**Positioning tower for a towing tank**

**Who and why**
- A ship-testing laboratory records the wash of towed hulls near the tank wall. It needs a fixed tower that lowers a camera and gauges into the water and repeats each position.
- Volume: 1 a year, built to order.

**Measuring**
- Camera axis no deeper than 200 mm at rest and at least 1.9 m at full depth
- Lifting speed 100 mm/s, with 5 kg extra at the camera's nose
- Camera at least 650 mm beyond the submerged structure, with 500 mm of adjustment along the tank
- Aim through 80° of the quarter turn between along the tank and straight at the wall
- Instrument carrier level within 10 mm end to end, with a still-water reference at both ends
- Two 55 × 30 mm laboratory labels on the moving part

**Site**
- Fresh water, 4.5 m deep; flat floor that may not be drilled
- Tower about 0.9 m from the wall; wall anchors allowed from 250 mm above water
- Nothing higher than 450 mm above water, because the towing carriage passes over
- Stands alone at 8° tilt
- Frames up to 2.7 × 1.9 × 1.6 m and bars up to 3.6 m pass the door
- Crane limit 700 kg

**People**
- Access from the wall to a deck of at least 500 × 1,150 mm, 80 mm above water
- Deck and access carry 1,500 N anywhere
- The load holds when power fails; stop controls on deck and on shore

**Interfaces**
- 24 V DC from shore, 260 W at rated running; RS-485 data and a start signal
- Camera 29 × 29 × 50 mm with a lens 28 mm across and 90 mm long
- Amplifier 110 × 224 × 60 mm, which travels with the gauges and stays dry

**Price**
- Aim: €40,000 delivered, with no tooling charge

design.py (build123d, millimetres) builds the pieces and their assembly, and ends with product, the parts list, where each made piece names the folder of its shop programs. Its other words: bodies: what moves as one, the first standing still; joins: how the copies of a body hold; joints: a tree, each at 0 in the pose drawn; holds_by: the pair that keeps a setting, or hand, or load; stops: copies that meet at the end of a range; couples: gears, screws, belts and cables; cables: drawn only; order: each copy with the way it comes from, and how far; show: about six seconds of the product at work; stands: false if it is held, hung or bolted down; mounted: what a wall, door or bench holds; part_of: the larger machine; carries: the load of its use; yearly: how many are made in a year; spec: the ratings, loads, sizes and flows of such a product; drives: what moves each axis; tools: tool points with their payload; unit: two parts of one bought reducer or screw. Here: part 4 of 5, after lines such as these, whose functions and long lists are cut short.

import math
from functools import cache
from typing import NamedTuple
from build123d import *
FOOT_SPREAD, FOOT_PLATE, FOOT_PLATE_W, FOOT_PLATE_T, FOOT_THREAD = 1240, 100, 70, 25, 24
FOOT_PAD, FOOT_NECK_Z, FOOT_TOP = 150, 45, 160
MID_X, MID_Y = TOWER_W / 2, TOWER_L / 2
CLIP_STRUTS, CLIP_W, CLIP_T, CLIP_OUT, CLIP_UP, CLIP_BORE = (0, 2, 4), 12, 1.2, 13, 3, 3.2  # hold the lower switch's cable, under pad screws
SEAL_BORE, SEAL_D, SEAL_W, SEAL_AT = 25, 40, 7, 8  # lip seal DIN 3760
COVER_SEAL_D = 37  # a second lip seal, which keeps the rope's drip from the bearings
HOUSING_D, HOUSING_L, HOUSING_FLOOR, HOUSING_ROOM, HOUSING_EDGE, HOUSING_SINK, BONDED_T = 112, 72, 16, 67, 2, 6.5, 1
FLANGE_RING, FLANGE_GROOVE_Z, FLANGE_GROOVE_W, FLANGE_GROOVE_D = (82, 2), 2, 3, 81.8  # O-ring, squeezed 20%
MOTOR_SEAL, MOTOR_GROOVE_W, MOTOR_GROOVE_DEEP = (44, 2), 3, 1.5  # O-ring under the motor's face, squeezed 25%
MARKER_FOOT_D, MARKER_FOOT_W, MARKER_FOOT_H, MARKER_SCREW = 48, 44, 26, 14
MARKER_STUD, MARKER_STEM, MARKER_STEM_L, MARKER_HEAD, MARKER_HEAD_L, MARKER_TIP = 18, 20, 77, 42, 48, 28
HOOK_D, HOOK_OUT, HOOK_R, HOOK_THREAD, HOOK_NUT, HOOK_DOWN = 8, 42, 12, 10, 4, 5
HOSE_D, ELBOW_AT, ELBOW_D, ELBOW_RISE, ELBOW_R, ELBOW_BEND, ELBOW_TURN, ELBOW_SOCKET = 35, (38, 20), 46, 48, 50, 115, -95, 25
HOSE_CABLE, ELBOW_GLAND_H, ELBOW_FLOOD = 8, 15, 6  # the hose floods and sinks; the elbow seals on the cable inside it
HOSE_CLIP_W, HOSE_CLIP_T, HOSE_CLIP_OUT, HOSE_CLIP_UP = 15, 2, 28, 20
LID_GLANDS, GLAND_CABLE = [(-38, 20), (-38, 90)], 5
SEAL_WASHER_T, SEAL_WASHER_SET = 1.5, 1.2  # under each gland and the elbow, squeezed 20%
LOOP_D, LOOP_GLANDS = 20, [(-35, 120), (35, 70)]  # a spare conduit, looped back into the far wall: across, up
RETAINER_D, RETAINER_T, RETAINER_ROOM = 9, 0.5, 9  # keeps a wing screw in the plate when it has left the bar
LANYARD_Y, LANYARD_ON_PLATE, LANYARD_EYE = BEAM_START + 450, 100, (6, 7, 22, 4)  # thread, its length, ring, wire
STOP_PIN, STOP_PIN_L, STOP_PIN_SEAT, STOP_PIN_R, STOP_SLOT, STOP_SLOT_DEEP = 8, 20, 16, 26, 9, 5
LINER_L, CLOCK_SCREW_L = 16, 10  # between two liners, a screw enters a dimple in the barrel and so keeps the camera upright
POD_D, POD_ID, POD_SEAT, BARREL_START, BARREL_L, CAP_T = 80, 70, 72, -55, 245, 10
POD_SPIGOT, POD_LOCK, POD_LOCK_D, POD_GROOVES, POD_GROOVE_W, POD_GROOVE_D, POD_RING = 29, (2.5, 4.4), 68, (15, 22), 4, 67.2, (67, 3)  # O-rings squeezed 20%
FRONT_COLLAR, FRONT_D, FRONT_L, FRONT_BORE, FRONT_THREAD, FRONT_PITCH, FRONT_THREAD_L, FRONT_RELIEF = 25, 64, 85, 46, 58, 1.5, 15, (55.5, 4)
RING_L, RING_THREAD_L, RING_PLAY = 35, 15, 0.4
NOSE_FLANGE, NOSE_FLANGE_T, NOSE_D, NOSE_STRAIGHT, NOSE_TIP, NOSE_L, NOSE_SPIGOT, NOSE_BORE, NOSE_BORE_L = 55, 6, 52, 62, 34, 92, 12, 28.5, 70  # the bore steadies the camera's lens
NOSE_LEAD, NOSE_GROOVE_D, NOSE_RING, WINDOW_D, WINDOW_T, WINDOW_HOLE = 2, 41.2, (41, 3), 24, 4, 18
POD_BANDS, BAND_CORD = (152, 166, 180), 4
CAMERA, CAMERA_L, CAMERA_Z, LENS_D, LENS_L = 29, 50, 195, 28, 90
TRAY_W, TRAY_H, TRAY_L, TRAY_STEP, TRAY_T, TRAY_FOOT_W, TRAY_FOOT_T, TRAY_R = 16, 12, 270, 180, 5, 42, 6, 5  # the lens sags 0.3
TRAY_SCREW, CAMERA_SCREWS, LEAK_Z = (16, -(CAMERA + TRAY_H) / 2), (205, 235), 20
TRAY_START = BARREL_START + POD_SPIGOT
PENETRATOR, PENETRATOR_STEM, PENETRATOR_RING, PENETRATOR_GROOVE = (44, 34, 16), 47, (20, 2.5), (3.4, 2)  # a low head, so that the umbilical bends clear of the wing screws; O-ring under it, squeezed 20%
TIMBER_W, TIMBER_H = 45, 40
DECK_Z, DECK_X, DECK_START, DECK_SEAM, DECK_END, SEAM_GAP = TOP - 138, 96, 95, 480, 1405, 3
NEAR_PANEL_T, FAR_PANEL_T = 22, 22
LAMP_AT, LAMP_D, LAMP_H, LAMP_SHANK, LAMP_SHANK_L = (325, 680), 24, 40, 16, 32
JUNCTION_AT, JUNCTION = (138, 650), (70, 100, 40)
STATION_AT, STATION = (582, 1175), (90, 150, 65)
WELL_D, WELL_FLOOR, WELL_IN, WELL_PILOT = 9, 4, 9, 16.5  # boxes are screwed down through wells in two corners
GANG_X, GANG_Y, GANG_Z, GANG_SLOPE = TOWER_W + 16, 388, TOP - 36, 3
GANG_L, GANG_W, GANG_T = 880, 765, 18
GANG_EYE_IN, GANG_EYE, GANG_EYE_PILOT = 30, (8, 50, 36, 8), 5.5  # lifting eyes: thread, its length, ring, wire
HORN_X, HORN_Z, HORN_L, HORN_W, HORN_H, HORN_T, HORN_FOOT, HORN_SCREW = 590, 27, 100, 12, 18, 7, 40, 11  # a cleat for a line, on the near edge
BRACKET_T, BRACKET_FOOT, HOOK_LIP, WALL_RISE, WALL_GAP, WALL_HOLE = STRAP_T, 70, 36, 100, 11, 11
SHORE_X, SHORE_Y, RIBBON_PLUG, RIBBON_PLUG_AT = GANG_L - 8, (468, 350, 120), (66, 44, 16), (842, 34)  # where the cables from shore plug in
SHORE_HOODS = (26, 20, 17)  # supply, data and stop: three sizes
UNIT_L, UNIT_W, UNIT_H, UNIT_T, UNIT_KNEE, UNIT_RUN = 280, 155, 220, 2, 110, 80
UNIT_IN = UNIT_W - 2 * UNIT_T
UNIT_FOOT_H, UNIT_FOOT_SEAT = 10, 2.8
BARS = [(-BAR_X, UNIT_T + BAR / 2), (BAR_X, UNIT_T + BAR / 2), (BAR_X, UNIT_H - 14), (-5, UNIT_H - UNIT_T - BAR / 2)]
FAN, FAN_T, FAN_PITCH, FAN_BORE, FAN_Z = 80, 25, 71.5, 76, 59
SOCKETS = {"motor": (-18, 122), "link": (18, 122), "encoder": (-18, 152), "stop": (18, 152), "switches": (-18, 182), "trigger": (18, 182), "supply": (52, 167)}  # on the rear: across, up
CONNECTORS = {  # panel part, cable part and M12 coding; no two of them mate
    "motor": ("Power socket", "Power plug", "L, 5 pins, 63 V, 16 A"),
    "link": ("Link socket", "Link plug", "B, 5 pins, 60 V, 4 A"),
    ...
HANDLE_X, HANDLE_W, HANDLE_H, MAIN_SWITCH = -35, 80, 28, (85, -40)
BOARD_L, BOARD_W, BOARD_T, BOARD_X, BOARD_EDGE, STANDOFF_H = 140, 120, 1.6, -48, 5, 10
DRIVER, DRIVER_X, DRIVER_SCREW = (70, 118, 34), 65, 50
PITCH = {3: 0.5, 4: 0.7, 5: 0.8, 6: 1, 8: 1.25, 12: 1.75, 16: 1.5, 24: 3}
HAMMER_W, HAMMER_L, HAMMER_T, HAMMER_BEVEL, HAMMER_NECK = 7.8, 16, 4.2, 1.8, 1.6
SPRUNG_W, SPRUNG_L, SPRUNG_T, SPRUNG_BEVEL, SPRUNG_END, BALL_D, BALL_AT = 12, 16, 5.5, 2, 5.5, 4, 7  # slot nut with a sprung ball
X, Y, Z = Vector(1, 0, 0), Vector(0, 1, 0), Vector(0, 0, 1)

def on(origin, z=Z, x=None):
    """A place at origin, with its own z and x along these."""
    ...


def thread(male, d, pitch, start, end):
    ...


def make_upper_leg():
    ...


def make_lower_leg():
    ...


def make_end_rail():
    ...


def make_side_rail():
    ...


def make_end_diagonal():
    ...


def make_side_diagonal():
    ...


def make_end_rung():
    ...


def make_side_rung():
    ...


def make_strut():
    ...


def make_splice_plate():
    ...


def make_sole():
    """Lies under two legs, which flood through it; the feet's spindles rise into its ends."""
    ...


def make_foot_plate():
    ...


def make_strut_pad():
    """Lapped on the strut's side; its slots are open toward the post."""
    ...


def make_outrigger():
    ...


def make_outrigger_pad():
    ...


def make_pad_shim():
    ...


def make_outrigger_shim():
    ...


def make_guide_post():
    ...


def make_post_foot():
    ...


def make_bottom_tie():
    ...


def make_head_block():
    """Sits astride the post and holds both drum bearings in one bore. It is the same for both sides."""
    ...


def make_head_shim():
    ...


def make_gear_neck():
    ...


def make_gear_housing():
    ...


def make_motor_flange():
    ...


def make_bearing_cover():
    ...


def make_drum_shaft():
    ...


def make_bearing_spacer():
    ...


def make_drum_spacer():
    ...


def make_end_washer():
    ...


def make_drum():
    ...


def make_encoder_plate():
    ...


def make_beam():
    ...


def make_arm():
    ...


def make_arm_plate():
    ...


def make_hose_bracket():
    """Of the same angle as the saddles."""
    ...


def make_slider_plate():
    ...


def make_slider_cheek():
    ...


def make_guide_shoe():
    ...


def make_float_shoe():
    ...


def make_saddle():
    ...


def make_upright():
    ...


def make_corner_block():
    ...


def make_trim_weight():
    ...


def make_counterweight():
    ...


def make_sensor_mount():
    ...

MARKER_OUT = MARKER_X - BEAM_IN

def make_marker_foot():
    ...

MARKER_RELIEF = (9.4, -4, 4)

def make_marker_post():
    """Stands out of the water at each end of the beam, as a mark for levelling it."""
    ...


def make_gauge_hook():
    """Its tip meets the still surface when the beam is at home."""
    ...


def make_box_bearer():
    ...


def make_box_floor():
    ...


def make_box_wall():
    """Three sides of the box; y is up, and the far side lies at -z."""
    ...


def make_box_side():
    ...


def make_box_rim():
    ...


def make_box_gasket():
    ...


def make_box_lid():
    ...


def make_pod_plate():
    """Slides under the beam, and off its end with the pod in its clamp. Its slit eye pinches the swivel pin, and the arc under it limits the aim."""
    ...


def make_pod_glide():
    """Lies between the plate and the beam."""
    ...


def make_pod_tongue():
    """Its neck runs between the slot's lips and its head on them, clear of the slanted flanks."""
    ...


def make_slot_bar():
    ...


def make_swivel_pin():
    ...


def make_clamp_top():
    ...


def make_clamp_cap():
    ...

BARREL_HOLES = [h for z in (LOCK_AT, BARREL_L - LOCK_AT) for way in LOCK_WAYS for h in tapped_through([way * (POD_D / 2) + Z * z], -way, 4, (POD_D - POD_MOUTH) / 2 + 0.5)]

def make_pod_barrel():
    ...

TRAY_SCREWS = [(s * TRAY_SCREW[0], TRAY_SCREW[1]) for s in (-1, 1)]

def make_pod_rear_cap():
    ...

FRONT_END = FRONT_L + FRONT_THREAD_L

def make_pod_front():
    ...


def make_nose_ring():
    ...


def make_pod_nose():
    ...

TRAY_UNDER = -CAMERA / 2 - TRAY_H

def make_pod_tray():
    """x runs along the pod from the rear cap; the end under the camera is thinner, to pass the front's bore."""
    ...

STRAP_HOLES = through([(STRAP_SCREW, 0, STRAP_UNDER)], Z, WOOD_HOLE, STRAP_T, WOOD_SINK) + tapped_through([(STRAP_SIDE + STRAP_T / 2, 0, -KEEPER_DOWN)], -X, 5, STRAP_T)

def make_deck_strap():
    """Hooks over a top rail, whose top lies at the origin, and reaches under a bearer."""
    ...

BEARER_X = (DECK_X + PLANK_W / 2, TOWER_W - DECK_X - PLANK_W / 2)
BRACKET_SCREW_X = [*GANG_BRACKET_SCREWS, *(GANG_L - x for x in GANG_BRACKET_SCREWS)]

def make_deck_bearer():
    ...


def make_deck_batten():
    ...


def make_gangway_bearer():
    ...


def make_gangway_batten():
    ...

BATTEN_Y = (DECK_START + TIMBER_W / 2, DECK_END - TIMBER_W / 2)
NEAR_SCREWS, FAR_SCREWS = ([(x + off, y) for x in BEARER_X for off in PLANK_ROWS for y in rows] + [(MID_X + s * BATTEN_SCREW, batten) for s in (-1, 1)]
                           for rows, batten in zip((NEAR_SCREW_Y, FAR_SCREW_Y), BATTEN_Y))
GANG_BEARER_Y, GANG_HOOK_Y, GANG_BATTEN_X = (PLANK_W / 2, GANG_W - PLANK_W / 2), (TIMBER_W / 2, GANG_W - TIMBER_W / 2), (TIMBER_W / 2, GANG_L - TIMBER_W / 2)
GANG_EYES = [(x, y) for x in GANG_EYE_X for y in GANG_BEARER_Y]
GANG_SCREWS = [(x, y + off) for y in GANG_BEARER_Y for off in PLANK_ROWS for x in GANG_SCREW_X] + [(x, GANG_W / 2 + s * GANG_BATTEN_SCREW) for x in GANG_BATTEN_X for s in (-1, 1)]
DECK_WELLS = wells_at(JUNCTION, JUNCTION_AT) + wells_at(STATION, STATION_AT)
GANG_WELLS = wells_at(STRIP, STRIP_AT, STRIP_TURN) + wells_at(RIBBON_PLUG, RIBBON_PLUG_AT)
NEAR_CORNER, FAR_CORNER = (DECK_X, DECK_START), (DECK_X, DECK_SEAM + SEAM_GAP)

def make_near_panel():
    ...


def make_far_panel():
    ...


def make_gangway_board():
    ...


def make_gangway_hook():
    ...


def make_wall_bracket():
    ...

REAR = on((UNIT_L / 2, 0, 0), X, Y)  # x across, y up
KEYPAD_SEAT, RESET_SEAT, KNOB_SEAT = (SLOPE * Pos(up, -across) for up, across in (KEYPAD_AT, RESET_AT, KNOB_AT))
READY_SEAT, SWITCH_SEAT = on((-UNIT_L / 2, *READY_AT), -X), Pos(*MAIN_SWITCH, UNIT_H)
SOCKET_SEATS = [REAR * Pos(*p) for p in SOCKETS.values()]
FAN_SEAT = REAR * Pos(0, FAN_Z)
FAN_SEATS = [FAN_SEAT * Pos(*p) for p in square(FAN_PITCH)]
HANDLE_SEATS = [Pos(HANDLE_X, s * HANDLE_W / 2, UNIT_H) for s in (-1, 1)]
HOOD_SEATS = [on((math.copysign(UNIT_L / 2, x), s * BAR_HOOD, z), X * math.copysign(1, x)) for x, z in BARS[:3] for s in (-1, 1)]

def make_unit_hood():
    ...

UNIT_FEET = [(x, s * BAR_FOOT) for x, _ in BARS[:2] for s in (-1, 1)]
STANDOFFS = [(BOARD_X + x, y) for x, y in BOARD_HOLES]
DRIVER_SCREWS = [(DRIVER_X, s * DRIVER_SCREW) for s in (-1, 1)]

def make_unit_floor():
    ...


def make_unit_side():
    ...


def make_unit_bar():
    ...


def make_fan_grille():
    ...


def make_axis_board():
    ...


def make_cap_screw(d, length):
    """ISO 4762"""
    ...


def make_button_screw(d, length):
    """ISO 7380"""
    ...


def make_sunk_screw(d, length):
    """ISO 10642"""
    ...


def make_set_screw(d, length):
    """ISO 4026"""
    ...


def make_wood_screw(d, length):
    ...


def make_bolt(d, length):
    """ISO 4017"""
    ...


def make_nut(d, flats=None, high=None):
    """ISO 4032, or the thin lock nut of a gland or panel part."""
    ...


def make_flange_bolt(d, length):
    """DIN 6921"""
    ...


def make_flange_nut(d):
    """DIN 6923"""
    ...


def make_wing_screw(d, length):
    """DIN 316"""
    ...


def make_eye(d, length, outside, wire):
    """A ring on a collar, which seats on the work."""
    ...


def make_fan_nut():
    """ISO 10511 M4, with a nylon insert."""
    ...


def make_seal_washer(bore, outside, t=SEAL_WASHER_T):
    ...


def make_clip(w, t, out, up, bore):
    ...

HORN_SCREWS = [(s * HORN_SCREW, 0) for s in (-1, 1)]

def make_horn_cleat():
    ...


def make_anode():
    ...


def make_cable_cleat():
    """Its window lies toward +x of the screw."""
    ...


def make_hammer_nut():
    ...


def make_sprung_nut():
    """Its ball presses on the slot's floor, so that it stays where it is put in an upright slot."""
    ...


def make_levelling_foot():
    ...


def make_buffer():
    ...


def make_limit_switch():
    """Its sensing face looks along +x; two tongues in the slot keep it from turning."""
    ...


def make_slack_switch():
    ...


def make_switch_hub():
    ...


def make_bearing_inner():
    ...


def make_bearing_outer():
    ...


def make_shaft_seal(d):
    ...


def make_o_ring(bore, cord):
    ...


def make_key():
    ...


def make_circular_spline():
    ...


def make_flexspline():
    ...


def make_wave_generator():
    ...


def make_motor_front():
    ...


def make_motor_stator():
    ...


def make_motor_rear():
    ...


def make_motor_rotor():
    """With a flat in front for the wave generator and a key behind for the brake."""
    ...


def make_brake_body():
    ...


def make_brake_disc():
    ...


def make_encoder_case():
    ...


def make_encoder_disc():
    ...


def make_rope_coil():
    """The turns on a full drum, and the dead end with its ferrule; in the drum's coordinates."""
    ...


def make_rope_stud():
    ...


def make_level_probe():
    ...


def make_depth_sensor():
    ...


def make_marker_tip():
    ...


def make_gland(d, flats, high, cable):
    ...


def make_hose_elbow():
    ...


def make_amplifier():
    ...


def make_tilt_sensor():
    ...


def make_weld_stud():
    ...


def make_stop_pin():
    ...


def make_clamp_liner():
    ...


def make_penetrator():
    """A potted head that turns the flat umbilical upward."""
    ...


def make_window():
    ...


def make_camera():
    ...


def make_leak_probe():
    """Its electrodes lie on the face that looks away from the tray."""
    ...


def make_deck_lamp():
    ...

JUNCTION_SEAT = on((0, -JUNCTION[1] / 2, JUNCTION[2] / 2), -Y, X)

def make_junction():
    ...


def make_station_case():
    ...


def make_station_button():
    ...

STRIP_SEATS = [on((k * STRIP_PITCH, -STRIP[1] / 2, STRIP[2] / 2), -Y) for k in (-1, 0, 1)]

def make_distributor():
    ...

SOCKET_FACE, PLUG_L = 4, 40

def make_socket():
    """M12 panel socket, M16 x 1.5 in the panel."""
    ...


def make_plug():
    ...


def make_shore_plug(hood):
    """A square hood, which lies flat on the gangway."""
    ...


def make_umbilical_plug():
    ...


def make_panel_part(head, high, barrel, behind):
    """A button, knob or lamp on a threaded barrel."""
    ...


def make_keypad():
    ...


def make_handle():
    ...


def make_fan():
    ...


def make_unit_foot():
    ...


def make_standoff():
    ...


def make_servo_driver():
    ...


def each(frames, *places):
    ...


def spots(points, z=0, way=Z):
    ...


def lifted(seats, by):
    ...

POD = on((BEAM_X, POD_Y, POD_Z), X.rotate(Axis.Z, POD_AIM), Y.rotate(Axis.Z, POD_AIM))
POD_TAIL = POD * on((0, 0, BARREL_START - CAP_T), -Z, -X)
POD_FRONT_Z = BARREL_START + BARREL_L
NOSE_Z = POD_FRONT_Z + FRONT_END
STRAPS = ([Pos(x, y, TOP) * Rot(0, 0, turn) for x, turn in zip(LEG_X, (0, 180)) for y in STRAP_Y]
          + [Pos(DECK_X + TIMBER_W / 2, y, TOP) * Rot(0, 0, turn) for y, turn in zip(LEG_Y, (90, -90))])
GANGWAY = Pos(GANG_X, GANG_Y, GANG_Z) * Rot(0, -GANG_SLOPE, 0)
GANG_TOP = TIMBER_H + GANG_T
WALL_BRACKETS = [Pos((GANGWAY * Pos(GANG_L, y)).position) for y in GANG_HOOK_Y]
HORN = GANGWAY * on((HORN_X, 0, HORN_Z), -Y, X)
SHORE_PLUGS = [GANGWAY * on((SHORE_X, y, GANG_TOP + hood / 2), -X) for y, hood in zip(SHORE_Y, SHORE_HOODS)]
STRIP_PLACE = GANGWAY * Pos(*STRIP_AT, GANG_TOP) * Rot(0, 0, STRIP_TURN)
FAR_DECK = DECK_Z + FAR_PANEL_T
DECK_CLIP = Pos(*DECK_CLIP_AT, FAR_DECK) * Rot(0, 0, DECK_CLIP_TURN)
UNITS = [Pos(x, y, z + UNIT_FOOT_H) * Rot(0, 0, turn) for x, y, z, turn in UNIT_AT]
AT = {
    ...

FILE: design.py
    "Pod O-ring": [POD * Pos(0, 0, end + s * (z + POD_GROOVE_W / 2)) for end, s in ((BARREL_START, 1), (POD_FRONT_Z, -1)) for z in POD_GROOVES],
    "Pod lock screw": [POD * Pos(0, 0, BARREL_START) * on(h.at, -Vector(h.along)) for h in BARREL_HOLES],
    "Pod band": [POD * Pos(0, 0, z) for z in POD_BANDS],
    "Nose ring": lifted([POD], POD_FRONT_Z + FRONT_L),
    "Pod nose": lifted([POD], NOSE_Z),
    "Nose O-ring": lifted([POD], NOSE_Z - NOSE_SPIGOT / 2),
    "Window": lifted([POD], NOSE_Z + NOSE_L - WINDOW_T),
    "Penetrator": [POD_TAIL],
    "Penetrator O-ring": lifted([POD_TAIL], PENETRATOR_GROOVE[1] / 2),
    "Penetrator nut": lifted([POD], TRAY_START),
    "Pod tray": [POD * on((0, 0, TRAY_START), Y, Z)],
    "Tray screw": each([POD], *spots(TRAY_SCREWS, TRAY_START + TRAY_FOOT_T)),
    "Camera": lifted([POD], CAMERA_Z),
    "Leak probe": [POD * on((0, TRAY_UNDER, LEAK_Z), -Y, Z)],
    "Camera screw": [POD * on((0, -CAMERA / 2 - TRAY_T, z), -Y) for z in CAMERA_SCREWS] + [POD * on((0, TRAY_UNDER + TRAY_T, LEAK_Z), Y)],

    "Deck bearer": [on((x, 0, DECK_Z - TIMBER_H), Z, Y) for x in BEARER_X],
    "Deck batten": [Pos(MID_X, y, DECK_Z - TIMBER_H) for y in BATTEN_Y],
    "Near panel": [Pos(*NEAR_CORNER, DECK_Z)],
    "Far panel": [Pos(*FAR_CORNER, DECK_Z)],
    "Deck screw": spots(NEAR_SCREWS, DECK_Z + NEAR_PANEL_T) + spots(FAR_SCREWS, FAR_DECK),
    "Deck strap": STRAPS,
    "Strap screw": each(STRAPS, on(STRAP_HOLES[0].at, -Z)),
    "Keeper screw": each(STRAPS, on(STRAP_HOLES[1].at, X)),
    "Deck lamp": [Pos(*LAMP_AT, FAR_DECK)],
    "Deck lamp nut": [on((*LAMP_AT, DECK_Z), -Z)],
    "Deck clip": [DECK_CLIP],
    "Deck clip screw": lifted([DECK_CLIP], HOSE_CLIP_T),
    "Deck clip nut": [DECK_CLIP * on((0, 0, -FAR_PANEL_T - TIMBER_H), -Z)],
    "Hose junction": [Pos(*JUNCTION_AT, FAR_DECK)],
    "Junction gland": [Pos(*JUNCTION_AT, FAR_DECK) * JUNCTION_SEAT],
    "Stop station": [Pos(*STATION_AT, FAR_DECK)],
    "Stop button": [Pos(*STATION_AT, FAR_DECK) * on((0, -STATION[1] / 2, STATION[2] / 2), -Y)],
    "Gangway bearer": each([GANGWAY], *[Pos(0, y) for y in GANG_BEARER_Y]),
    "Gangway batten": each([GANGWAY], *[on((x, GANG_W / 2, 0), Z, Y) for x in GANG_BATTEN_X]),
    "Gangway board": lifted([GANGWAY], TIMBER_H),
    "Gangway screw": each([GANGWAY], *spots(GANG_SCREWS, GANG_TOP)),
    "Gangway eye": each([GANGWAY], *spots(GANG_EYES, GANG_TOP)),
    "Horn cleat": [HORN],
    "Horn screw": each([HORN], *spots(HORN_SCREWS, HORN_H)),
    "Gangway hook": [Pos(GANG_X, GANG_Y + y, GANG_Z) for y in GANG_HOOK_Y],
    "Wall bracket": WALL_BRACKETS,
    "Wall anchor": each(WALL_BRACKETS, on((WALL_GAP - BRACKET_T / 2, 0, WALL_RISE - 2 * WALL_HOLE), -X)),
    "Bracket screw": each([GANGWAY], *spots([(x, y) for x in BRACKET_SCREW_X for y in GANG_HOOK_Y], -BRACKET_T, -Z)),
    "Distributor": [STRIP_PLACE],
    "Supply plug": each([STRIP_PLACE], *STRIP_SEATS),
    "Shore plug": SHORE_PLUGS[:1],
    "Shore data plug": SHORE_PLUGS[1:2],
    "Shore stop plug": SHORE_PLUGS[2:],
    "Umbilical plug": [GANGWAY * Pos(*RIBBON_PLUG_AT, GANG_TOP)],
    "Well screw": spots(DECK_WELLS, FAR_DECK + WELL_FLOOR) + each([GANGWAY], *spots(GANG_WELLS, GANG_TOP + WELL_FLOOR)),

    "Unit floor": UNITS,
    "Unit bar": each(UNITS, *[Pos(x, 0, z) for x, z in BARS]),
    "Unit foot": each(UNITS, *spots(UNIT_FEET)),
    "Unit foot screw": each(UNITS, *spots(UNIT_FEET, -UNIT_FOOT_SEAT, -Z)),
    "Standoff": each(UNITS, *spots(STANDOFFS, UNIT_T)),
    "Standoff screw": each(UNITS, *spots(STANDOFFS, 0, -Z)),
    "Axis board": each(UNITS, Pos(BOARD_X, 0, UNIT_T + STANDOFF_H)),
    "Board screw": each(UNITS, *spots(STANDOFFS, UNIT_T + STANDOFF_H + BOARD_T)),
    "Servo driver": each(UNITS, Pos(DRIVER_X, 0, UNIT_T)),
    "Driver screw": each(UNITS, *spots(DRIVER_SCREWS, 0, -Z)),
    "Unit hood": UNITS,
    "Hood screw": each(UNITS, *HOOD_SEATS),
    "Unit side": each(UNITS, *[Pos(0, y) * Rot(90, 0, 0) for y in (-UNIT_IN / 2, UNIT_W / 2)]),
    "Side screw": each(UNITS, *[on((x, s * UNIT_W / 2, z), Y * s) for s in (-1, 1) for x, z in BARS]),
    "Fan": each(UNITS, FAN_SEAT * on((0, 0, -UNIT_T), -Z, X)),
    "Fan grille": each(UNITS, FAN_SEAT),
    "Fan screw": each(UNITS, *lifted(FAN_SEATS, UNIT_T)),
    "Fan nut": each(UNITS, *each(FAN_SEATS, on((0, 0, -UNIT_T - FAN_T), -Z))),
    "Handle": each(UNITS, Pos(HANDLE_X, 0, UNIT_H)),
    "Handle screw": each(UNITS, *each(HANDLE_SEATS, on((0, 0, -UNIT_T), -Z))),
    "Keypad": each(UNITS, KEYPAD_SEAT),
    "Main switch": each(UNITS, SWITCH_SEAT),
    "Main switch nut": each(UNITS, SWITCH_SEAT * on((0, 0, -UNIT_T), -Z)),
    "Reset button": each(UNITS, RESET_SEAT),
    "Jog knob": each(UNITS, KNOB_SEAT),
    "Ready lamp": each(UNITS, READY_SEAT),
    "Panel nut": each(UNITS, *each([RESET_SEAT, KNOB_SEAT, READY_SEAT], on((0, 0, -UNIT_T), -Z))),
    **{socket: each(UNITS, REAR * Pos(*SOCKETS[use])) for use, (socket, _, _) in CONNECTORS.items()},
    "Socket nut": each(UNITS, *each(SOCKET_SEATS, on((0, 0, -UNIT_T), -Z))),
    **{plug: each(UNITS, REAR * Pos(*SOCKETS[use], SOCKET_FACE)) for use, (_, plug, _) in CONNECTORS.items()},
}

# Screws: thread and length
CAP_SCREWS = {
    "Cleat screw": (4, 16), "Post anode screw": (6, 16), "Post foot screw": (8, 25), "Tie screw": (6, 12), "Limit screw": (6, 16), "Head screw": (6, 16),
    "Outrigger screw": (8, 100), "Hub screw": (4, 20), "Neck screw": (5, 70), "Flexspline screw": (4, 12), "Spline screw": (4, 20), "Flange screw": (4, 20),
    "Motor screw": (5, 12), "Brake screw": (3, 40), "Encoder screw": (3, 5), "End screw": (8, 20), "Slider screw": (6, 16), "Saddle screw": (6, 12),
    "Cheek screw": (6, 35), "Block screw": (6, 16), "Upright screw": (6, 16), "Brace screw": (6, 20), "Arm screw": (8, 25), "Weight screw": (6, 16),
    "Counterweight screw": (6, 16), "Mount screw": (6, 20), "Marker screw": (6, 16), "Bearer screw": (6, 16), "Box screw": (6, 16), "Lid screw": (4, 12),
    "Arm plate screw": (6, 12), "Hose bracket screw": (6, 12), "Arm clip screw": (6, 16), "Beam anode screw": (6, 16), "Swivel screw": (6, 20), "Clamp screw": (5, 25),
    "Tray screw": (3, 12), "Keeper screw": (5, 20), "Deck clip screw": (6, 80), "Unit foot screw": (4, 12),
}
WING_SCREWS = {
    "Pod plate screw": (5, 25), "Pinch screw": (6, 50),
}
BUTTON_SCREWS = {
    "Camera screw": (3, 10), "Standoff screw": (3, 6), "Board screw": (3, 6), "Driver screw": (4, 8), "Hood screw": (4, 10), "Side screw": (4, 10),
    "Fan screw": (4, 35), "Handle screw": (4, 10),
}
SUNK_SCREWS = {
    "Cover screw": (5, 16), "Tongue screw": (4, 16),
}
SET_SCREWS = {
    "Wave set screw": (4, 8), "Pod lock screw": (4, 6), "Stop screw": (6, 8),
}
WOOD_SCREWS = {
    "Deck screw": (4, 45), "Gangway screw": (4, 45), "Strap screw": (4, 30), "Bracket screw": (4, 30), "Well screw": (4, 20), "Horn screw": (4, 45),
}

if __name__ == "__main__":
    assembly = Compound(children=[
        *[place * make_lower_leg() for place in AT["Lower leg"]],  # Lower leg
        *[place * make_upper_leg() for place in AT["Upper leg"]],  # Upper leg
        *[place * make_end_rail() for place in AT["End rail"]],  # End rail
        *[place * make_side_rail() for place in AT["Side rail"]],  # Side rail
        *[place * make_end_diagonal() for place in AT["End diagonal"]],  # End diagonal
        *[place * make_side_diagonal() for place in AT["Side diagonal"]],  # Side diagonal
        *[place * make_end_rung() for place in AT["End rung"]],  # End rung
        *[place * make_side_rung() for place in AT["Side rung"]],  # Side rung
        *[place * make_splice_plate() for place in AT["Splice plate"]],  # Splice plate
        *[place * make_bolt(12, 35) for place in AT["Splice bolt"]],  # Splice bolt
        *[place * make_nut(12) for place in AT["Splice nut"]],  # Splice nut
        *[place * make_sole() for place in AT["Sole"]],  # Sole
        *[place * make_foot_plate() for place in AT["Foot plate"]],  # Foot plate
        *[place * make_levelling_foot() for place in AT["Levelling foot"]],  # Levelling foot
        *[place * make_nut(24) for place in AT["Foot nut"]],  # Foot nut
        *[place * make_cable_cleat() for place in AT["Cable cleat"]],  # Cable cleat
        *[place * make_cap_screw(*CAP_SCREWS["Cleat screw"]) for place in AT["Cleat screw"]],  # Cleat screw
        *[place * make_strut() for place in AT["Strut"]],  # Strut
        *[place * make_strut_pad() for place in AT["Strut pad"]],  # Strut pad
        *[place * make_outrigger() for place in AT["Outrigger"]],  # Outrigger
        *[place * make_outrigger_pad() for place in AT["Outrigger pad"]],  # Outrigger pad
        *[place * make_guide_post() for place in AT["Guide post"]],  # Guide post
        *[place * make_sprung_nut() for place in AT["Post nut"]],  # Post nut
        *[place * make_pad_shim() for place in AT["Pad shim"]],  # Pad shim
        *[place * make_clip(CLIP_W, CLIP_T, CLIP_OUT, CLIP_UP, CLIP_BORE) for place in AT["Cable clip"]],  # Cable clip
        *[place * make_flange_bolt(6, 16) for place in AT["Pad screw"]],  # Pad screw
        *[place * make_post_foot() for place in AT["Post foot"]],  # Post foot
        *[place * make_cap_screw(*CAP_SCREWS["Post foot screw"]) for place in AT["Post foot screw"]],  # Post foot screw
        *[place * make_bottom_tie() for place in AT["Bottom tie"]],  # Bottom tie
        *[place * make_cap_screw(*CAP_SCREWS["Tie screw"]) for place in AT["Tie screw"]],  # Tie screw
        *[place * make_buffer() for place in AT["Buffer"]],  # Buffer
        *[place * make_limit_switch() for place in AT["Limit switch"]],  # Limit switch
        *[place * make_cap_screw(*CAP_SCREWS["Limit screw"]) for place in AT["Limit screw"]],  # Limit screw
        *[place * make_anode() for place in AT["Post anode"]],  # Post anode
        *[place * make_cap_screw(*CAP_SCREWS["Post anode screw"]) for place in AT["Post anode screw"]],  # Post anode screw
        *[place * make_head_block() for place in AT["Head block"]],  # Head block
        *[place * make_head_shim() for place in AT["Head shim"]],  # Head shim
        *[place * make_cap_screw(*CAP_SCREWS["Head screw"]) for place in AT["Head screw"]],  # Head screw
        *[place * make_outrigger_shim() for place in AT["Outrigger shim"]],  # Outrigger shim
        *[place * make_cap_screw(*CAP_SCREWS["Outrigger screw"]) for place in AT["Outrigger screw"]],  # Outrigger screw
        *[place * make_flange_nut(8) for place in AT["Outrigger nut"]],  # Outrigger nut
        *[place * make_switch_hub() for place in AT["Switch hub"]],  # Switch hub
        *[place * make_cap_screw(*CAP_SCREWS["Hub screw"]) for place in AT["Hub screw"]],  # Hub screw
        *[place * make_slack_switch() for place in AT["Slack switch"]],  # Slack switch
        *[place * make_bearing_outer() for place in AT["Bearing outer ring"]],  # Bearing outer ring
        *[place * make_bearing_inner() for place in AT["Bearing inner ring"]],  # Bearing inner ring
        *[place * make_bearing_spacer() for place in AT["Bearing spacer"]],  # Bearing spacer
        *[place * make_bearing_cover() for place in AT["Bearing cover"]],  # Bearing cover
        *[place * make_shaft_seal(COVER_SEAL_D) for place in AT["Cover seal"]],  # Cover seal
        *[place * make_sunk_screw(*SUNK_SCREWS["Cover screw"]) for place in AT["Cover screw"]],  # Cover screw
        *[place * make_gear_neck() for place in AT["Gear neck"]],  # Gear neck
        *[place * make_gear_housing() for place in AT["Gear housing"]],  # Gear housing
        *[place * make_seal_washer(5.7, 9, BONDED_T) for place in AT["Neck seal"]],  # Neck seal
        *[place * make_cap_screw(*CAP_SCREWS["Neck screw"]) for place in AT["Neck screw"]],  # Neck screw
        *[place * make_shaft_seal(SEAL_D) for place in AT["Shaft seal"]],  # Shaft seal
        *[place * make_drum_shaft() for place in AT["Drum shaft"]],  # Drum shaft
        *[place * make_flexspline() for place in AT["Flexspline"]],  # Flexspline
        *[place * make_cap_screw(*CAP_SCREWS["Flexspline screw"]) for place in AT["Flexspline screw"]],  # Flexspline screw
        *[place * make_circular_spline() for place in AT["Circular spline"]],  # Circular spline
        *[place * make_cap_screw(*CAP_SCREWS["Spline screw"]) for place in AT["Spline screw"]],  # Spline screw
        *[place * make_wave_generator() for place in AT["Wave generator"]],  # Wave generator
        *[place * make_set_screw(*SET_SCREWS["Wave set screw"]) for place in AT["Wave set screw"]],  # Wave set screw
        *[place * make_motor_flange() for place in AT["Motor flange"]],  # Motor flange
        *[place * make_o_ring(*FLANGE_RING) for place in AT["Flange O-ring"]],  # Flange O-ring
        *[place * make_cap_screw(*CAP_SCREWS["Flange screw"]) for place in AT["Flange screw"]],  # Flange screw
        *[place * make_o_ring(*MOTOR_SEAL) for place in AT["Motor O-ring"]],  # Motor O-ring
        *[place * make_motor_front() for place in AT["Motor front"]],  # Motor front
        *[place * make_motor_stator() for place in AT["Motor stator"]],  # Motor stator
        *[place * make_motor_rear() for place in AT["Motor rear"]],  # Motor rear
        *[place * make_motor_rotor() for place in AT["Motor rotor"]],  # Motor rotor
        *[place * make_cap_screw(*CAP_SCREWS["Motor screw"]) for place in AT["Motor screw"]],  # Motor screw
        *[place * make_brake_body() for place in AT["Brake body"]],  # Brake body
        *[place * make_brake_disc() for place in AT["Brake disc"]],  # Brake disc
        *[place * make_encoder_plate() for place in AT["Encoder plate"]],  # Encoder plate
        *[place * make_cap_screw(*CAP_SCREWS["Brake screw"]) for place in AT["Brake screw"]],  # Brake screw
        *[place * make_encoder_case() for place in AT["Encoder case"]],  # Encoder case
        *[place * make_encoder_disc() for place in AT["Encoder disc"]],  # Encoder disc
        *[place * make_cap_screw(*CAP_SCREWS["Encoder screw"]) for place in AT["Encoder screw"]],  # Encoder screw
        *[place * make_drum_spacer() for place in AT["Drum spacer"]],  # Drum spacer
        *[place * make_key() for place in AT["Drum key"]],  # Drum key
        *[place * make_drum() for place in AT["Drum"]],  # Drum
        *[place * make_end_washer() for place in AT["End washer"]],  # End washer
        *[place * make_cap_screw(*CAP_SCREWS["End screw"]) for place in AT["End screw"]],  # End screw
        *[place * make_rope_coil() for place in AT["Rope coil"]],  # Rope coil
        *[place * make_beam() for place in AT["Beam"]],  # Beam
        *[place * make_hammer_nut() for place in AT["Beam nut"]],  # Beam nut
        *[place * make_slider_plate() for place in AT["Slider plate"]],  # Slider plate
        *[place * make_cap_screw(*CAP_SCREWS["Slider screw"]) for place in AT["Slider screw"]],  # Slider screw
        *[place * make_saddle() for place in AT["Saddle"]],  # Saddle
        *[place * make_cap_screw(*CAP_SCREWS["Saddle screw"]) for place in AT["Saddle screw"]],  # Saddle screw
        *[place * make_slider_cheek() for place in AT["Slider cheek"]],  # Slider cheek
        *[place * make_cap_screw(*CAP_SCREWS["Cheek screw"]) for place in AT["Cheek screw"]],  # Cheek screw
        *[place * make_guide_shoe() for place in AT["Guide shoe"]],  # Guide shoe
        *[place * make_float_shoe() for place in AT["Float shoe"]],  # Float shoe
        *[place * make_rope_stud() for place in AT["Rope stud"]],  # Rope stud
        *[place * make_nut(6) for place in AT["Stud nut"]],  # Stud nut
        *[place * make_corner_block() for place in AT["Corner block"]],  # Corner block
        *[place * make_cap_screw(*CAP_SCREWS["Block screw"]) for place in AT["Block screw"]],  # Block screw
        *[place * make_upright() for place in AT["Upright"]],  # Upright
        *[place * make_cap_screw(*CAP_SCREWS["Upright screw"]) for place in AT["Upright screw"]],  # Upright screw
        *[place * make_cap_screw(*CAP_SCREWS["Brace screw"]) for place in AT["Brace screw"]],  # Brace screw
        *[place * make_arm() for place in AT["Arm"]],  # Arm
        *[place * make_cap_screw(*CAP_SCREWS["Arm screw"]) for place in AT["Arm screw"]],  # Arm screw
        *[place * make_hammer_nut() for place in AT["Probe nut"]],  # Probe nut
        *[place * make_level_probe() for place in AT["Level probe"]],  # Level probe
        *[place * make_hammer_nut() for place in AT["Arm nut"]],  # Arm nut
        *[place * make_arm_plate() for place in AT["Arm plate"]],  # Arm plate
        *[place * make_cap_screw(*CAP_SCREWS["Arm plate screw"]) for place in AT["Arm plate screw"]],  # Arm plate screw
        *[place * make_hose_bracket() for place in AT["Hose bracket"]],  # Hose bracket
        *[place * make_cap_screw(*CAP_SCREWS["Hose bracket screw"]) for place in AT["Hose bracket screw"]],  # Hose bracket screw
        *[place * make_clip(HOSE_CLIP_W, HOSE_CLIP_T, HOSE_CLIP_OUT, HOSE_CLIP_UP, HOSE_D) for place in AT["Arm clip"]],  # Arm clip
        *[place * make_cap_screw(*CAP_SCREWS["Arm clip screw"]) for place in AT["Arm clip screw"]],  # Arm clip screw
        *[place * make_flange_nut(6) for place in AT["Arm clip nut"]],  # Arm clip nut
        *[place * make_trim_weight() for place in AT["Trim weight"]],  # Trim weight
        *[place * make_cap_screw(*CAP_SCREWS["Weight screw"]) for place in AT["Weight screw"]],  # Weight screw
        *[place * make_counterweight() for place in AT["Counterweight"]],  # Counterweight
        *[place * make_cap_screw(*CAP_SCREWS["Counterweight screw"]) for place in AT["Counterweight screw"]],  # Counterweight screw
        *[place * make_sensor_mount() for place in AT["Sensor mount"]],  # Sensor mount
        *[place * make_cap_screw(*CAP_SCREWS["Mount screw"]) for place in AT["Mount screw"]],  # Mount screw
        *[place * make_depth_sensor() for place in AT["Depth sensor"]],  # Depth sensor
        *[place * make_marker_foot() for place in AT["Marker foot"]],  # Marker foot
        *[place * make_cap_screw(*CAP_SCREWS["Marker screw"]) for place in AT["Marker screw"]],  # Marker screw
        *[place * make_marker_post() for place in AT["Marker post"]],  # Marker post
        *[place * make_marker_tip() for place in AT["Marker tip"]],  # Marker tip
        *[place * make_gauge_hook() for place in AT["Gauge hook"]],  # Gauge hook
        *[place * make_nut(8, 13, HOOK_NUT) for place in AT["Hook nut"]],  # Hook nut
        *[place * make_anode() for place in AT["Beam anode"]],  # Beam anode
        *[place * make_cap_screw(*CAP_SCREWS["Beam anode screw"]) for place in AT["Beam anode screw"]],  # Beam anode screw
        *[place * make_eye(*LANYARD_EYE) for place in AT["Beam eye"]],  # Beam eye
        *[place * make_box_bearer() for place in AT["Box bearer"]],  # Box bearer
        *[place * make_cap_screw(*CAP_SCREWS["Bearer screw"]) for place in AT["Bearer screw"]],  # Bearer screw
        *[place * make_box_floor() for place in AT["Box floor"]],  # Box floor
        *[place * make_cap_screw(*CAP_SCREWS["Box screw"]) for place in AT["Box screw"]],  # Box screw
        *[place * make_box_wall() for place in AT["Box wall"]],  # Box wall
        *[place * make_box_side() for place in AT["Box side"]],  # Box side
        *[place * make_box_rim() for place in AT["Box rim"]],  # Box rim
        *[place * make_box_gasket() for place in AT["Box gasket"]],  # Box gasket
        *[place * make_box_lid() for place in AT["Box lid"]],  # Box lid
        *[place * make_cap_screw(*CAP_SCREWS["Lid screw"]) for place in AT["Lid screw"]],  # Lid screw
        *[place * make_weld_stud() for place in AT["Weld stud"]],  # Weld stud
        *[place * make_amplifier() for place in AT["Amplifier"]],  # Amplifier
        *[place * make_nut(5) for place in AT["Amplifier nut"]],  # Amplifier nut
        *[place * make_tilt_sensor() for place in AT["Tilt sensor"]],  # Tilt sensor
        *[place * make_nut(5) for place in AT["Tilt sensor nut"]],  # Tilt sensor nut
        *[place * make_hose_elbow() for place in AT["Hose elbow"]],  # Hose elbow
        *[place * make_seal_washer(50, 55) for place in AT["Elbow seal"]],  # Elbow seal
        *[place * make_nut(50, 60, 5) for place in AT["Elbow nut"]],  # Elbow nut
        *[place * make_gland(16, 20, 22, GLAND_CABLE) for place in AT["Lid gland"]],  # Lid gland
        *[place * make_seal_washer(16, 20) for place in AT["Lid gland seal"]],  # Lid gland seal
        *[place * make_nut(16, 19, 3) for place in AT["Lid gland nut"]],  # Lid gland nut
        *[place * make_gland(32, 36, 31, LOOP_D) for place in AT["Loop gland"]],  # Loop gland
        *[place * make_seal_washer(32, 36) for place in AT["Loop gland seal"]],  # Loop gland seal
        *[place * make_nut(32, 36, 4) for place in AT["Loop gland nut"]],  # Loop gland nut
        *[place * make_hammer_nut() for place in AT["Stop nut"]],  # Stop nut
        *[place * make_set_screw(*SET_SCREWS["Stop screw"]) for place in AT["Stop screw"]],  # Stop screw
        *[place * make_slot_bar() for place in AT["Slot bar"]],  # Slot bar
        *[place * make_pod_plate() for place in AT["Pod plate"]],  # Pod plate
        *[place * make_pod_glide() for place in AT["Pod glide"]],  # Pod glide
        *[place * make_pod_tongue() for place in AT["Pod tongue"]],  # Pod tongue
        *[place * make_sunk_screw(*SUNK_SCREWS["Tongue screw"]) for place in AT["Tongue screw"]],  # Tongue screw
        *[place * make_eye(*LANYARD_EYE) for place in AT["Pod eye"]],  # Pod eye
        *[place * make_wing_screw(*WING_SCREWS["Pod plate screw"]) for place in AT["Pod plate screw"]],  # Pod plate screw
        *[place * make_seal_washer(5, RETAINER_D, RETAINER_T) for place in AT["Screw retainer"]],  # Screw retainer
        *[place * make_wing_screw(*WING_SCREWS["Pinch screw"]) for place in AT["Pinch screw"]],  # Pinch screw
        *[place * make_swivel_pin() for place in AT["Swivel pin"]],  # Swivel pin
        *[place * make_cap_screw(*CAP_SCREWS["Swivel screw"]) for place in AT["Swivel screw"]],  # Swivel screw
        *[place * make_stop_pin() for place in AT["Stop pin"]],  # Stop pin
        *[place * make_clamp_top() for place in AT["Clamp top"]],  # Clamp top
        *[place * make_clamp_cap() for place in AT["Clamp cap"]],  # Clamp cap
        *[place * make_clamp_liner() for place in AT["Clamp liner"]],  # Clamp liner
        *[place * make_cap_screw(*CAP_SCREWS["Clamp screw"]) for place in AT["Clamp screw"]],  # Clamp screw
        *[place * make_set_screw(4, CLOCK_SCREW_L) for place in AT["Clock screw"]],  # Clock screw
        *[place * make_pod_barrel() for place in AT["Pod barrel"]],  # Pod barrel
        *[place * make_pod_rear_cap() for place in AT["Pod rear cap"]],  # Pod rear cap
        *[place * make_pod_front() for place in AT["Pod front"]],  # Pod front
        *[place * make_o_ring(*POD_RING) for place in AT["Pod O-ring"]],  # Pod O-ring
        *[place * make_set_screw(*SET_SCREWS["Pod lock screw"]) for place in AT["Pod lock screw"]],  # Pod lock screw
        *[place * make_o_ring(POD_D - 1, BAND_CORD) for place in AT["Pod band"]],  # Pod band
        *[place * make_nose_ring() for place in AT["Nose ring"]],  # Nose ring
        *[place * make_pod_nose() for place in AT["Pod nose"]],  # Pod nose
        *[place * make_o_ring(*NOSE_RING) for place in AT["Nose O-ring"]],  # Nose O-ring
        *[place * make_window() for place in AT["Window"]],  # Window
        *[place * make_penetrator() for place in AT["Penetrator"]],  # Penetrator
        *[place * make_o_ring(*PENETRATOR_RING) for place in AT["Penetrator O-ring"]],  # Penetrator O-ring
        *[place * make_nut(16, 22, 5) for place in AT["Penetrator nut"]],  # Penetrator nut
        *[place * make_pod_tray() for place in AT["Pod tray"]],  # Pod tray
        *[place * make_cap_screw(*CAP_SCREWS["Tray screw"]) for place in AT["Tray screw"]],  # Tray screw
        *[place * make_camera() for place in AT["Camera"]],  # Camera
        *[place * make_leak_probe() for place in AT["Leak probe"]],  # Leak probe
        *[place * make_button_screw(*BUTTON_SCREWS["Camera screw"]) for place in AT["Camera screw"]],  # Camera screw
        *[place * make_deck_bearer() for place in AT["Deck bearer"]],  # Deck bearer
        *[place * make_deck_batten() for place in AT["Deck batten"]],  # Deck batten
        *[place * make_near_panel() for place in AT["Near panel"]],  # Near panel
        *[place * make_far_panel() for place in AT["Far panel"]],  # Far panel
        *[place * make_wood_screw(*WOOD_SCREWS["Deck screw"]) for place in AT["Deck screw"]],  # Deck screw
        *[place * make_deck_strap() for place in AT["Deck strap"]],  # Deck strap
        *[place * make_wood_screw(*WOOD_SCREWS["Strap screw"]) for place in AT["Strap screw"]],  # Strap screw
        *[place * make_cap_screw(*CAP_SCREWS["Keeper screw"]) for place in AT["Keeper screw"]],  # Keeper screw
        *[place * make_deck_lamp() for place in AT["Deck lamp"]],  # Deck lamp
        *[place * make_nut(16, 19, 3) for place in AT["Deck lamp nut"]],  # Deck lamp nut
        *[place * make_clip(HOSE_CLIP_W, HOSE_CLIP_T, HOSE_CLIP_OUT, HOSE_CLIP_UP, HOSE_D) for place in AT["Deck clip"]],  # Deck clip
        *[place * make_cap_screw(*CAP_SCREWS["Deck clip screw"]) for place in AT["Deck clip screw"]],  # Deck clip screw
        *[place * make_flange_nut(6) for place in AT["Deck clip nut"]],  # Deck clip nut
        *[place * make_junction() for place in AT["Hose junction"]],  # Hose junction
        *[place * make_gland(16, 20, 22, HOSE_CABLE) for place in AT["Junction gland"]],  # Junction gland
        *[place * make_station_case() for place in AT["Stop station"]],  # Stop station
        *[place * make_station_button() for place in AT["Stop button"]],  # Stop button
        *[place * make_gangway_bearer() for place in AT["Gangway bearer"]],  # Gangway bearer

        *[place * make_gangway_batten() for place in AT["Gangway batten"]],  # Gangway batten
        *[place * make_gangway_board() for place in AT["Gangway board"]],  # Gangway board
        *[place * make_wood_screw(*WOOD_SCREWS["Gangway screw"]) for place in AT["Gangway screw"]],  # Gangway screw
        *[place * make_eye(*GANG_EYE) for place in AT["Gangway eye"]],  # Gangway eye
        *[place * make_horn_cleat() for place in AT["Horn cleat"]],  # Horn cleat
        *[place * make_wood_screw(*WOOD_SCREWS["Horn screw"]) for place in AT["Horn screw"]],  # Horn screw
        *[place * make_gangway_hook() for place in AT["Gangway hook"]],  # Gangway hook
        *[place * make_wall_bracket() for place in AT["Wall bracket"]],  # Wall bracket
        *[place * make_bolt(10, 50) for place in AT["Wall anchor"]],  # Wall anchor
        *[place * make_wood_screw(*WOOD_SCREWS["Bracket screw"]) for place in AT["Bracket screw"]],  # Bracket screw
        *[place * make_distributor() for place in AT["Distributor"]],  # Distributor
        *[place * make_plug() for place in AT["Supply plug"]],  # Supply plug
        *[place * make_shore_plug(SHORE_HOODS[0]) for place in AT["Shore plug"]],  # Shore plug
        *[place * make_shore_plug(SHORE_HOODS[1]) for place in AT["Shore data plug"]],  # Shore data plug
        *[place * make_shore_plug(SHORE_HOODS[2]) for place in AT["Shore stop plug"]],  # Shore stop plug
        *[place * make_umbilical_plug() for place in AT["Umbilical plug"]],  # Umbilical plug
        *[place * make_wood_screw(*WOOD_SCREWS["Well screw"]) for place in AT["Well screw"]],  # Well screw
        *[place * make_unit_floor() for place in AT["Unit floor"]],  # Unit floor
        *[place * make_unit_bar() for place in AT["Unit bar"]],  # Unit bar
        *[place * make_unit_foot() for place in AT["Unit foot"]],  # Unit foot
        *[place * make_cap_screw(*CAP_SCREWS["Unit foot screw"]) for place in AT["Unit foot screw"]],  # Unit foot screw
        *[place * make_standoff() for place in AT["Standoff"]],  # Standoff
        *[place * make_button_screw(*BUTTON_SCREWS["Standoff screw"]) for place in AT["Standoff screw"]],  # Standoff screw
        *[place * make_axis_board() for place in AT["Axis board"]],  # Axis board
        *[place * make_button_screw(*BUTTON_SCREWS["Board screw"]) for place in AT["Board screw"]],  # Board screw
        *[place * make_servo_driver() for place in AT["Servo driver"]],  # Servo driver
        *[place * make_button_screw(*BUTTON_SCREWS["Driver screw"]) for place in AT["Driver screw"]],  # Driver screw
        *[place * make_unit_hood() for place in AT["Unit hood"]],  # Unit hood
        *[place * make_button_screw(*BUTTON_SCREWS["Hood screw"]) for place in AT["Hood screw"]],  # Hood screw
        *[place * make_unit_side() for place in AT["Unit side"]],  # Unit side
        *[place * make_button_screw(*BUTTON_SCREWS["Side screw"]) for place in AT["Side screw"]],  # Side screw
        *[place * make_fan() for place in AT["Fan"]],  # Fan
        *[place * make_fan_grille() for place in AT["Fan grille"]],  # Fan grille
        *[place * make_button_screw(*BUTTON_SCREWS["Fan screw"]) for place in AT["Fan screw"]],  # Fan screw
        *[place * make_fan_nut() for place in AT["Fan nut"]],  # Fan nut
        *[place * make_handle() for place in AT["Handle"]],  # Handle
        *[place * make_button_screw(*BUTTON_SCREWS["Handle screw"]) for place in AT["Handle screw"]],  # Handle screw
        *[place * make_keypad() for place in AT["Keypad"]],  # Keypad
        *[place * make_panel_part(40, 24, 22, 45) for place in AT["Main switch"]],  # Main switch
        *[place * make_nut(22, 27, 5) for place in AT["Main switch nut"]],  # Main switch nut
        *[place * make_panel_part(16, 4, 12, 18) for place in AT["Reset button"]],  # Reset button
        *[place * make_panel_part(22, 16, 12, 18) for place in AT["Jog knob"]],  # Jog knob
        *[place * make_panel_part(18, 8, 12, 18) for place in AT["Ready lamp"]],  # Ready lamp
        *[place * make_nut(12, 14, 3) for place in AT["Panel nut"]],  # Panel nut
        *[place * make_socket() for place in AT["Socket"]],  # Socket
        *[place * make_socket() for place in AT["Power socket"]],  # Power socket
        *[place * make_socket() for place in AT["Link socket"]],  # Link socket
        *[place * make_socket() for place in AT["Stop socket"]],  # Stop socket
        *[place * make_socket() for place in AT["Hub socket"]],  # Hub socket
        *[place * make_socket() for place in AT["Data socket"]],  # Data socket
        *[place * make_socket() for place in AT["Feed socket"]],  # Feed socket
        *[place * make_nut(16, 19, 3) for place in AT["Socket nut"]],  # Socket nut
        *[place * make_plug() for place in AT["Plug"]],  # Plug
        *[place * make_plug() for place in AT["Power plug"]],  # Power plug
        *[place * make_plug() for place in AT["Link plug"]],  # Link plug
        *[place * make_plug() for place in AT["Stop plug"]],  # Stop plug
        *[place * make_plug() for place in AT["Hub plug"]],  # Hub plug
        *[place * make_plug() for place in AT["Data plug"]],  # Data plug
        *[place * make_plug() for place in AT["Feed plug"]],  # Feed plug
    ])

# ---------------------------------------------------------------- the product

def copies(*names):
    return [f"{name}-{k + 1}" for name in names for k in range(len(AT[name]))]


def nth(name, *numbers):
    return [f"{name}-{k}" for k in numbers]


def half(k, *names):
    """The copies of the near (0) or the far (1) side."""
    return [c for name in names for c in copies(name)[k * len(AT[name]) // 2:(k + 1) * len(AT[name]) // 2]]


def place_of(copy):
    name, number = copy.rsplit("-", 1)
    return AT[name][int(number) - 1]


def plain(vector):
    return [round(v, 4) + 0.0 for v in Vector(vector)]


def turned_with(place, way):
    return (Location((0, 0, 0), place.orientation) * Pos(way)).position


def made(material, finish, *names, **more):
    return {name: {"folder": name.lower().replace(" ", "_"), "material": material, "finish": finish, **more} for name in names}


def bought(name, material, finish, grams=None, *threads):
    return {"bought": name, "material": material, "finish": finish, **({"grams": grams} if grams else {}), **({"threads": list(threads)} if threads else {})}


def male(d, low, high, pitch=None):
    return thread(True, d, pitch or PITCH.get(d, 1.5), (0, 0, low), (0, 0, high))


def female(d, low, high, pitch=None, at=(0, 0)):
    return thread(False, d, pitch or PITCH.get(d, 1.5), (*at, low), (*at, high))


STEEL, STAINLESS, ALUMINIUM, EXTRUSION, SHEET, BRASS = "mild steel S235", "stainless steel 304", "aluminium 6061-T6", "aluminium 6063-T6", "aluminium 5052-H32", "brass C360"
BRIGHT, ANODISED, PALE, WHITE, BLACK, GREY = "stainless steel", "aluminium", "#e9e2d6 paint", "#f1efe8 paint", "black plastic", "#b9b9b4 plastic"
SERVO = "brushless servo motor NEMA 23, 24 V 100 W, 0.32 N m at 3000 rpm, two shaft ends"
REDUCER = "strain wave gear cup set, size 25, ratio 100, wave generator with Oldham coupling"
BRAKE = "spring-applied brake 1 N m, 24 V 0.38 A, bore 8"
ENCODER = "incremental kit encoder 1000 lines with index and commutation tracks U, V, W, 5 V, bore 8"
STOP_STATION = "emergency stop station, latching, two break contacts, 24 V 3 A, IP67"
WELDED = ("Lower leg", "Upper leg", "End rail", "Side rail", "End diagonal", "Side diagonal", "End rung", "Side rung", "Splice plate", "Sole", "Strut", "Strut pad", "Outrigger", "Outrigger pad")

PIECES = {
    **made(STEEL, PALE, *WELDED),
    **made(STEEL, PALE, "Foot plate", threads=[female(FOOT_THREAD, 0, FOOT_PLATE_T)]),
    **made("structural steel S700MC", "#6a4a2a paint", "Deck strap"),
    **made("structural steel S700MC", "zinc steel", "Gangway hook", "Wall bracket"),
    **made(EXTRUSION, ANODISED, "Guide post", "Beam", "Arm", "Bottom tie", "Saddle", "Hose bracket"),
    **made(ALUMINIUM, ANODISED, "Post foot", "Head block", "Bearing cover", "Gear neck", "Motor flange", "Slider plate", "Slider cheek", "Corner block", "Upright", "Sensor mount", "Box bearer",
           "Pod plate", "Clamp top", "Clamp cap", "Pod tray", "Unit bar"),
    **made(ALUMINIUM, "#26262a anodised aluminium", "Gear housing", "Drum"),
    **made(STAINLESS, BRIGHT, "Drum shaft", "Bearing spacer", "Drum spacer", "End washer", "Trim weight", "Counterweight", "Box floor", "Box wall", "Box side", "Box rim", "Box lid", "Swivel pin", "Pod barrel",
           "Pod rear cap", "Slot bar"),
    **made(STAINLESS, BRIGHT, "Pod front", threads=[male(FRONT_THREAD, FRONT_L + FRONT_RELIEF[1], FRONT_END, FRONT_PITCH)]),
    **made(STAINLESS, BRIGHT, "Gauge hook", threads=[thread(True, HOOK_D, PITCH[HOOK_D], (-HOOK_THREAD, 0, 0), (HOOK_NUT + 2, 0, 0))]),
    **made("acetal (POM)", BLACK, "Nose ring", threads=[female(FRONT_THREAD, 0, RING_THREAD_L, FRONT_PITCH)]),
    **made("acetal (POM)", "white plastic", "Guide shoe", "Float shoe", "Pod glide", "Pod tongue"),
    **made("acrylic", "#f2f0ea plastic", "Pod nose"),
    **made("brass C260", "brass", "Encoder plate"),
    **made(BRASS, "brass", "Marker foot", threads=[thread(False, 12, PITCH[12], (MARKER_OUT, 0, -MARKER_FOOT_H / 2), (MARKER_OUT, 0, MARKER_FOOT_H / 2)),
                                                   thread(False, HOOK_D, PITCH[HOOK_D], (MARKER_FOOT_D - HOOK_THREAD, 0, -HOOK_DOWN), (MARKER_FOOT_D, 0, -HOOK_DOWN))]),
    **made(BRASS, "brass", "Marker post", threads=[male(12, -MARKER_STUD, MARKER_RELIEF[1])]),
    **made("rubber EPDM", "black rubber", "Box gasket"),
    **made(SHEET, ANODISED, "Pad shim", "Outrigger shim", "Head shim", "Arm plate"),
    **made(SHEET, WHITE, "Unit floor", "Unit hood", "Unit side"),
    **made(SHEET, "#8e1f18 paint", "Fan grille"),
    **made("pine", "pine", "Deck bearer", "Deck batten", "Gangway bearer", "Gangway batten"),
    **made("plywood", "#c9b49a paint", "Near panel", "Far panel"),
    **made("plywood", "#8c7f72 paint", "Gangway board"),
    **made("FR4", "green plastic", "Axis board"),

    **{name: bought(f"{standard}{d}x{length}", STAINLESS, BRIGHT) for standard, screws in
       (("ISO4762 M", CAP_SCREWS), ("ISO7380 M", BUTTON_SCREWS), ("ISO10642 M", SUNK_SCREWS), ("ISO4026 M", SET_SCREWS), ("WOOD ", WOOD_SCREWS)) for name, (d, length) in screws.items()},
    **{name: bought(f"ISO4032 M{d}", STAINLESS, BRIGHT) for name, d in (("Splice nut", 12), ("Foot nut", 24), ("Stud nut", 6), ("Amplifier nut", 5), ("Tilt sensor nut", 5))},
    "Fan nut": bought("ISO10511 M4", STAINLESS, BRIGHT),
    "Hook nut": bought("ISO4035 M8", STAINLESS, BRIGHT),
    **{name: bought("hammer nut for profile 30, slot 8, M6, stainless", STAINLESS, BRIGHT, 3.2, female(6, -HAMMER_T, HAMMER_NECK)) for name in ("Beam nut", "Arm nut", "Probe nut", "Stop nut")},
    "Post nut": bought("T-slot nut with sprung ball for profile 30, slot 8, M6, stainless", STAINLESS, BRIGHT, 7, female(6, -SPRUNG_T, HAMMER_NECK)),
    "Pad screw": bought("hex flange bolt M6 x 16, DIN 6921, stainless", STAINLESS, BRIGHT, 8.2, male(6, -16, -2)),
    **{name: bought(f"serrated flange nut M{d}, DIN 6923, stainless", STAINLESS, BRIGHT, grams, female(d, 0, d)) for name, d, grams in (("Outrigger nut", 8, 7.9), ("Arm clip nut", 6, 3.7), ("Deck clip nut", 6, 3.7))},
    **{name: bought(f"wing screw M{d} x {length}, DIN 316, stainless", STAINLESS, BRIGHT, grams, male(d, -length, 0)) for (name, (d, length)), grams in zip(WING_SCREWS.items(), (9.3, 21))},
    "Screw retainer": bought("self-threading retaining washer M5, 9 x 0.5, nylon", "PA6", "white plastic", 0.03, female(5, 0, RETAINER_T)),
    "Clock screw": bought(f"set screw M4 x {CLOCK_SCREW_L}, nylon", "PA6", "white plastic", 0.14, male(4, -CLOCK_SCREW_L, 0)),
    **{name: bought("eye screw M6 x 7 with collar, ring 22, stainless", STAINLESS, BRIGHT, 10, male(6, -LANYARD_EYE[1], 0)) for name in ("Beam eye", "Pod eye")},
    "Gangway eye": bought("screw eye 8 x 50 with collar, wood thread, ring 36, stainless", STAINLESS, BRIGHT, 62, male(8, -GANG_EYE[1], -GANG_T / 2, -3.6)),
    "Horn cleat": bought("horn cleat 100, two screws 4", ALUMINIUM, ANODISED, 32),
    **{name: bought("magnesium anode 150 x 30 x 25 for fresh water, two screws M6", "magnesium AZ63", "#8d8f8c paint", 180) for name in ("Post anode", "Beam anode")},
    **{name: bought("P-clip 35 mm, band 15 wide, rubber-lined stainless, M6", STAINLESS, BRIGHT, 24) for name in ("Arm clip", "Deck clip")},
    **{name: bought(f"lock nut M{d} x {pitch:g}", material, finish, grams, female(d, 0, high, pitch)) for name, d, pitch, high, material, finish, grams in (
        ("Elbow nut", 50, 1.5, 5, "PA6", GREY, 7), ("Deck lamp nut", 16, 1.5, 3, "PA6", BLACK, 0.5), ("Lid gland nut", 16, 1.5, 3, "PA6", GREY, 0.5), ("Loop gland nut", 32, 1.5, 4, "PA6", GREY, 1.5),
        ("Main switch nut", 22, 1, 5, "PA6", BLACK, 1.5), ("Panel nut", 12, 0.75, 3, BRASS, "nickel", 1.4), ("Socket nut", 16, 1.5, 3, BRASS, "nickel", 2.8),
        ("Penetrator nut", 16, 1.5, 5, STAINLESS, BRIGHT, 9))},
    **{name: bought(f"ORING {bore}x{cord}", "rubber NBR", "black rubber") for name, (bore, cord) in
       (("Flange O-ring", FLANGE_RING), ("Motor O-ring", MOTOR_SEAL), ("Pod O-ring", POD_RING), ("Nose O-ring", NOSE_RING), ("Penetrator O-ring", PENETRATOR_RING), ("Pod band", (POD_D - 1, BAND_CORD)))},
    **{name: bought(f"gland sealing washer M{d}, {SEAL_WASHER_T} thick, EPDM", "rubber EPDM", "black rubber", grams) for name, d, grams in
       (("Elbow seal", 50, 0.7), ("Lid gland seal", 16, 0.2), ("Loop gland seal", 32, 0.4))},
    "Neck seal": bought("bonded seal M5, 5.7 x 9 x 1, nitrile", STAINLESS, BRIGHT, 0.3),
    "Cable clip": bought("P-clip 3 mm, band 12 wide, rubber-lined stainless, M6", STAINLESS, BRIGHT, 3),
    "Cable cleat": bought("cable clamp, window 31 x 9, one screw M4", "PA6", GREY, 4),
    **{name: bought("ball bearing 6004-2RS, 20 x 42 x 12, stainless, sealed", "stainless steel 420", BRIGHT, grams) for name, grams in (("Bearing outer ring", 45), ("Bearing inner ring", 24))},
    "Splice bolt": bought("ISO4017 M12x35", STAINLESS, BRIGHT),
    "Wall anchor": {**bought("ISO4017 M10x50", STAINLESS, BRIGHT), "hosted": True},
    "Stop pin": bought(f"hardened dowel pin {STOP_PIN} m6 x {STOP_PIN_L}, stainless, ISO 8734", "stainless steel 420", BRIGHT, 7.8),
    "Levelling foot": bought("levelling foot 150, spindle M24, stainless, 20 kN", STAINLESS, BRIGHT, 2400, male(FOOT_THREAD, FOOT_NECK_Z, FOOT_TOP)),
    "Buffer": bought("rubber buffer 15 x 15, stud M4 x 10", "rubber NR", "black rubber", 5, male(4, -10, 0)),
    "Limit switch": bought("inductive proximity switch 31 x 18 x 18 for slot 8, 24 V PNP, normally closed, 5 mm on all metals, IP68", "PBT-GF30", BLACK, 12),
    "Slack switch": bought("slack rope sensor with roller, stud M5, 24 V PNP, IP67", STAINLESS, BRIGHT, 36, male(5, -10, 0)),
    "Switch hub": bought("sensor distributor, four ports, 24 V, IP67", "PA6", "#d8d8d4 plastic", 90),
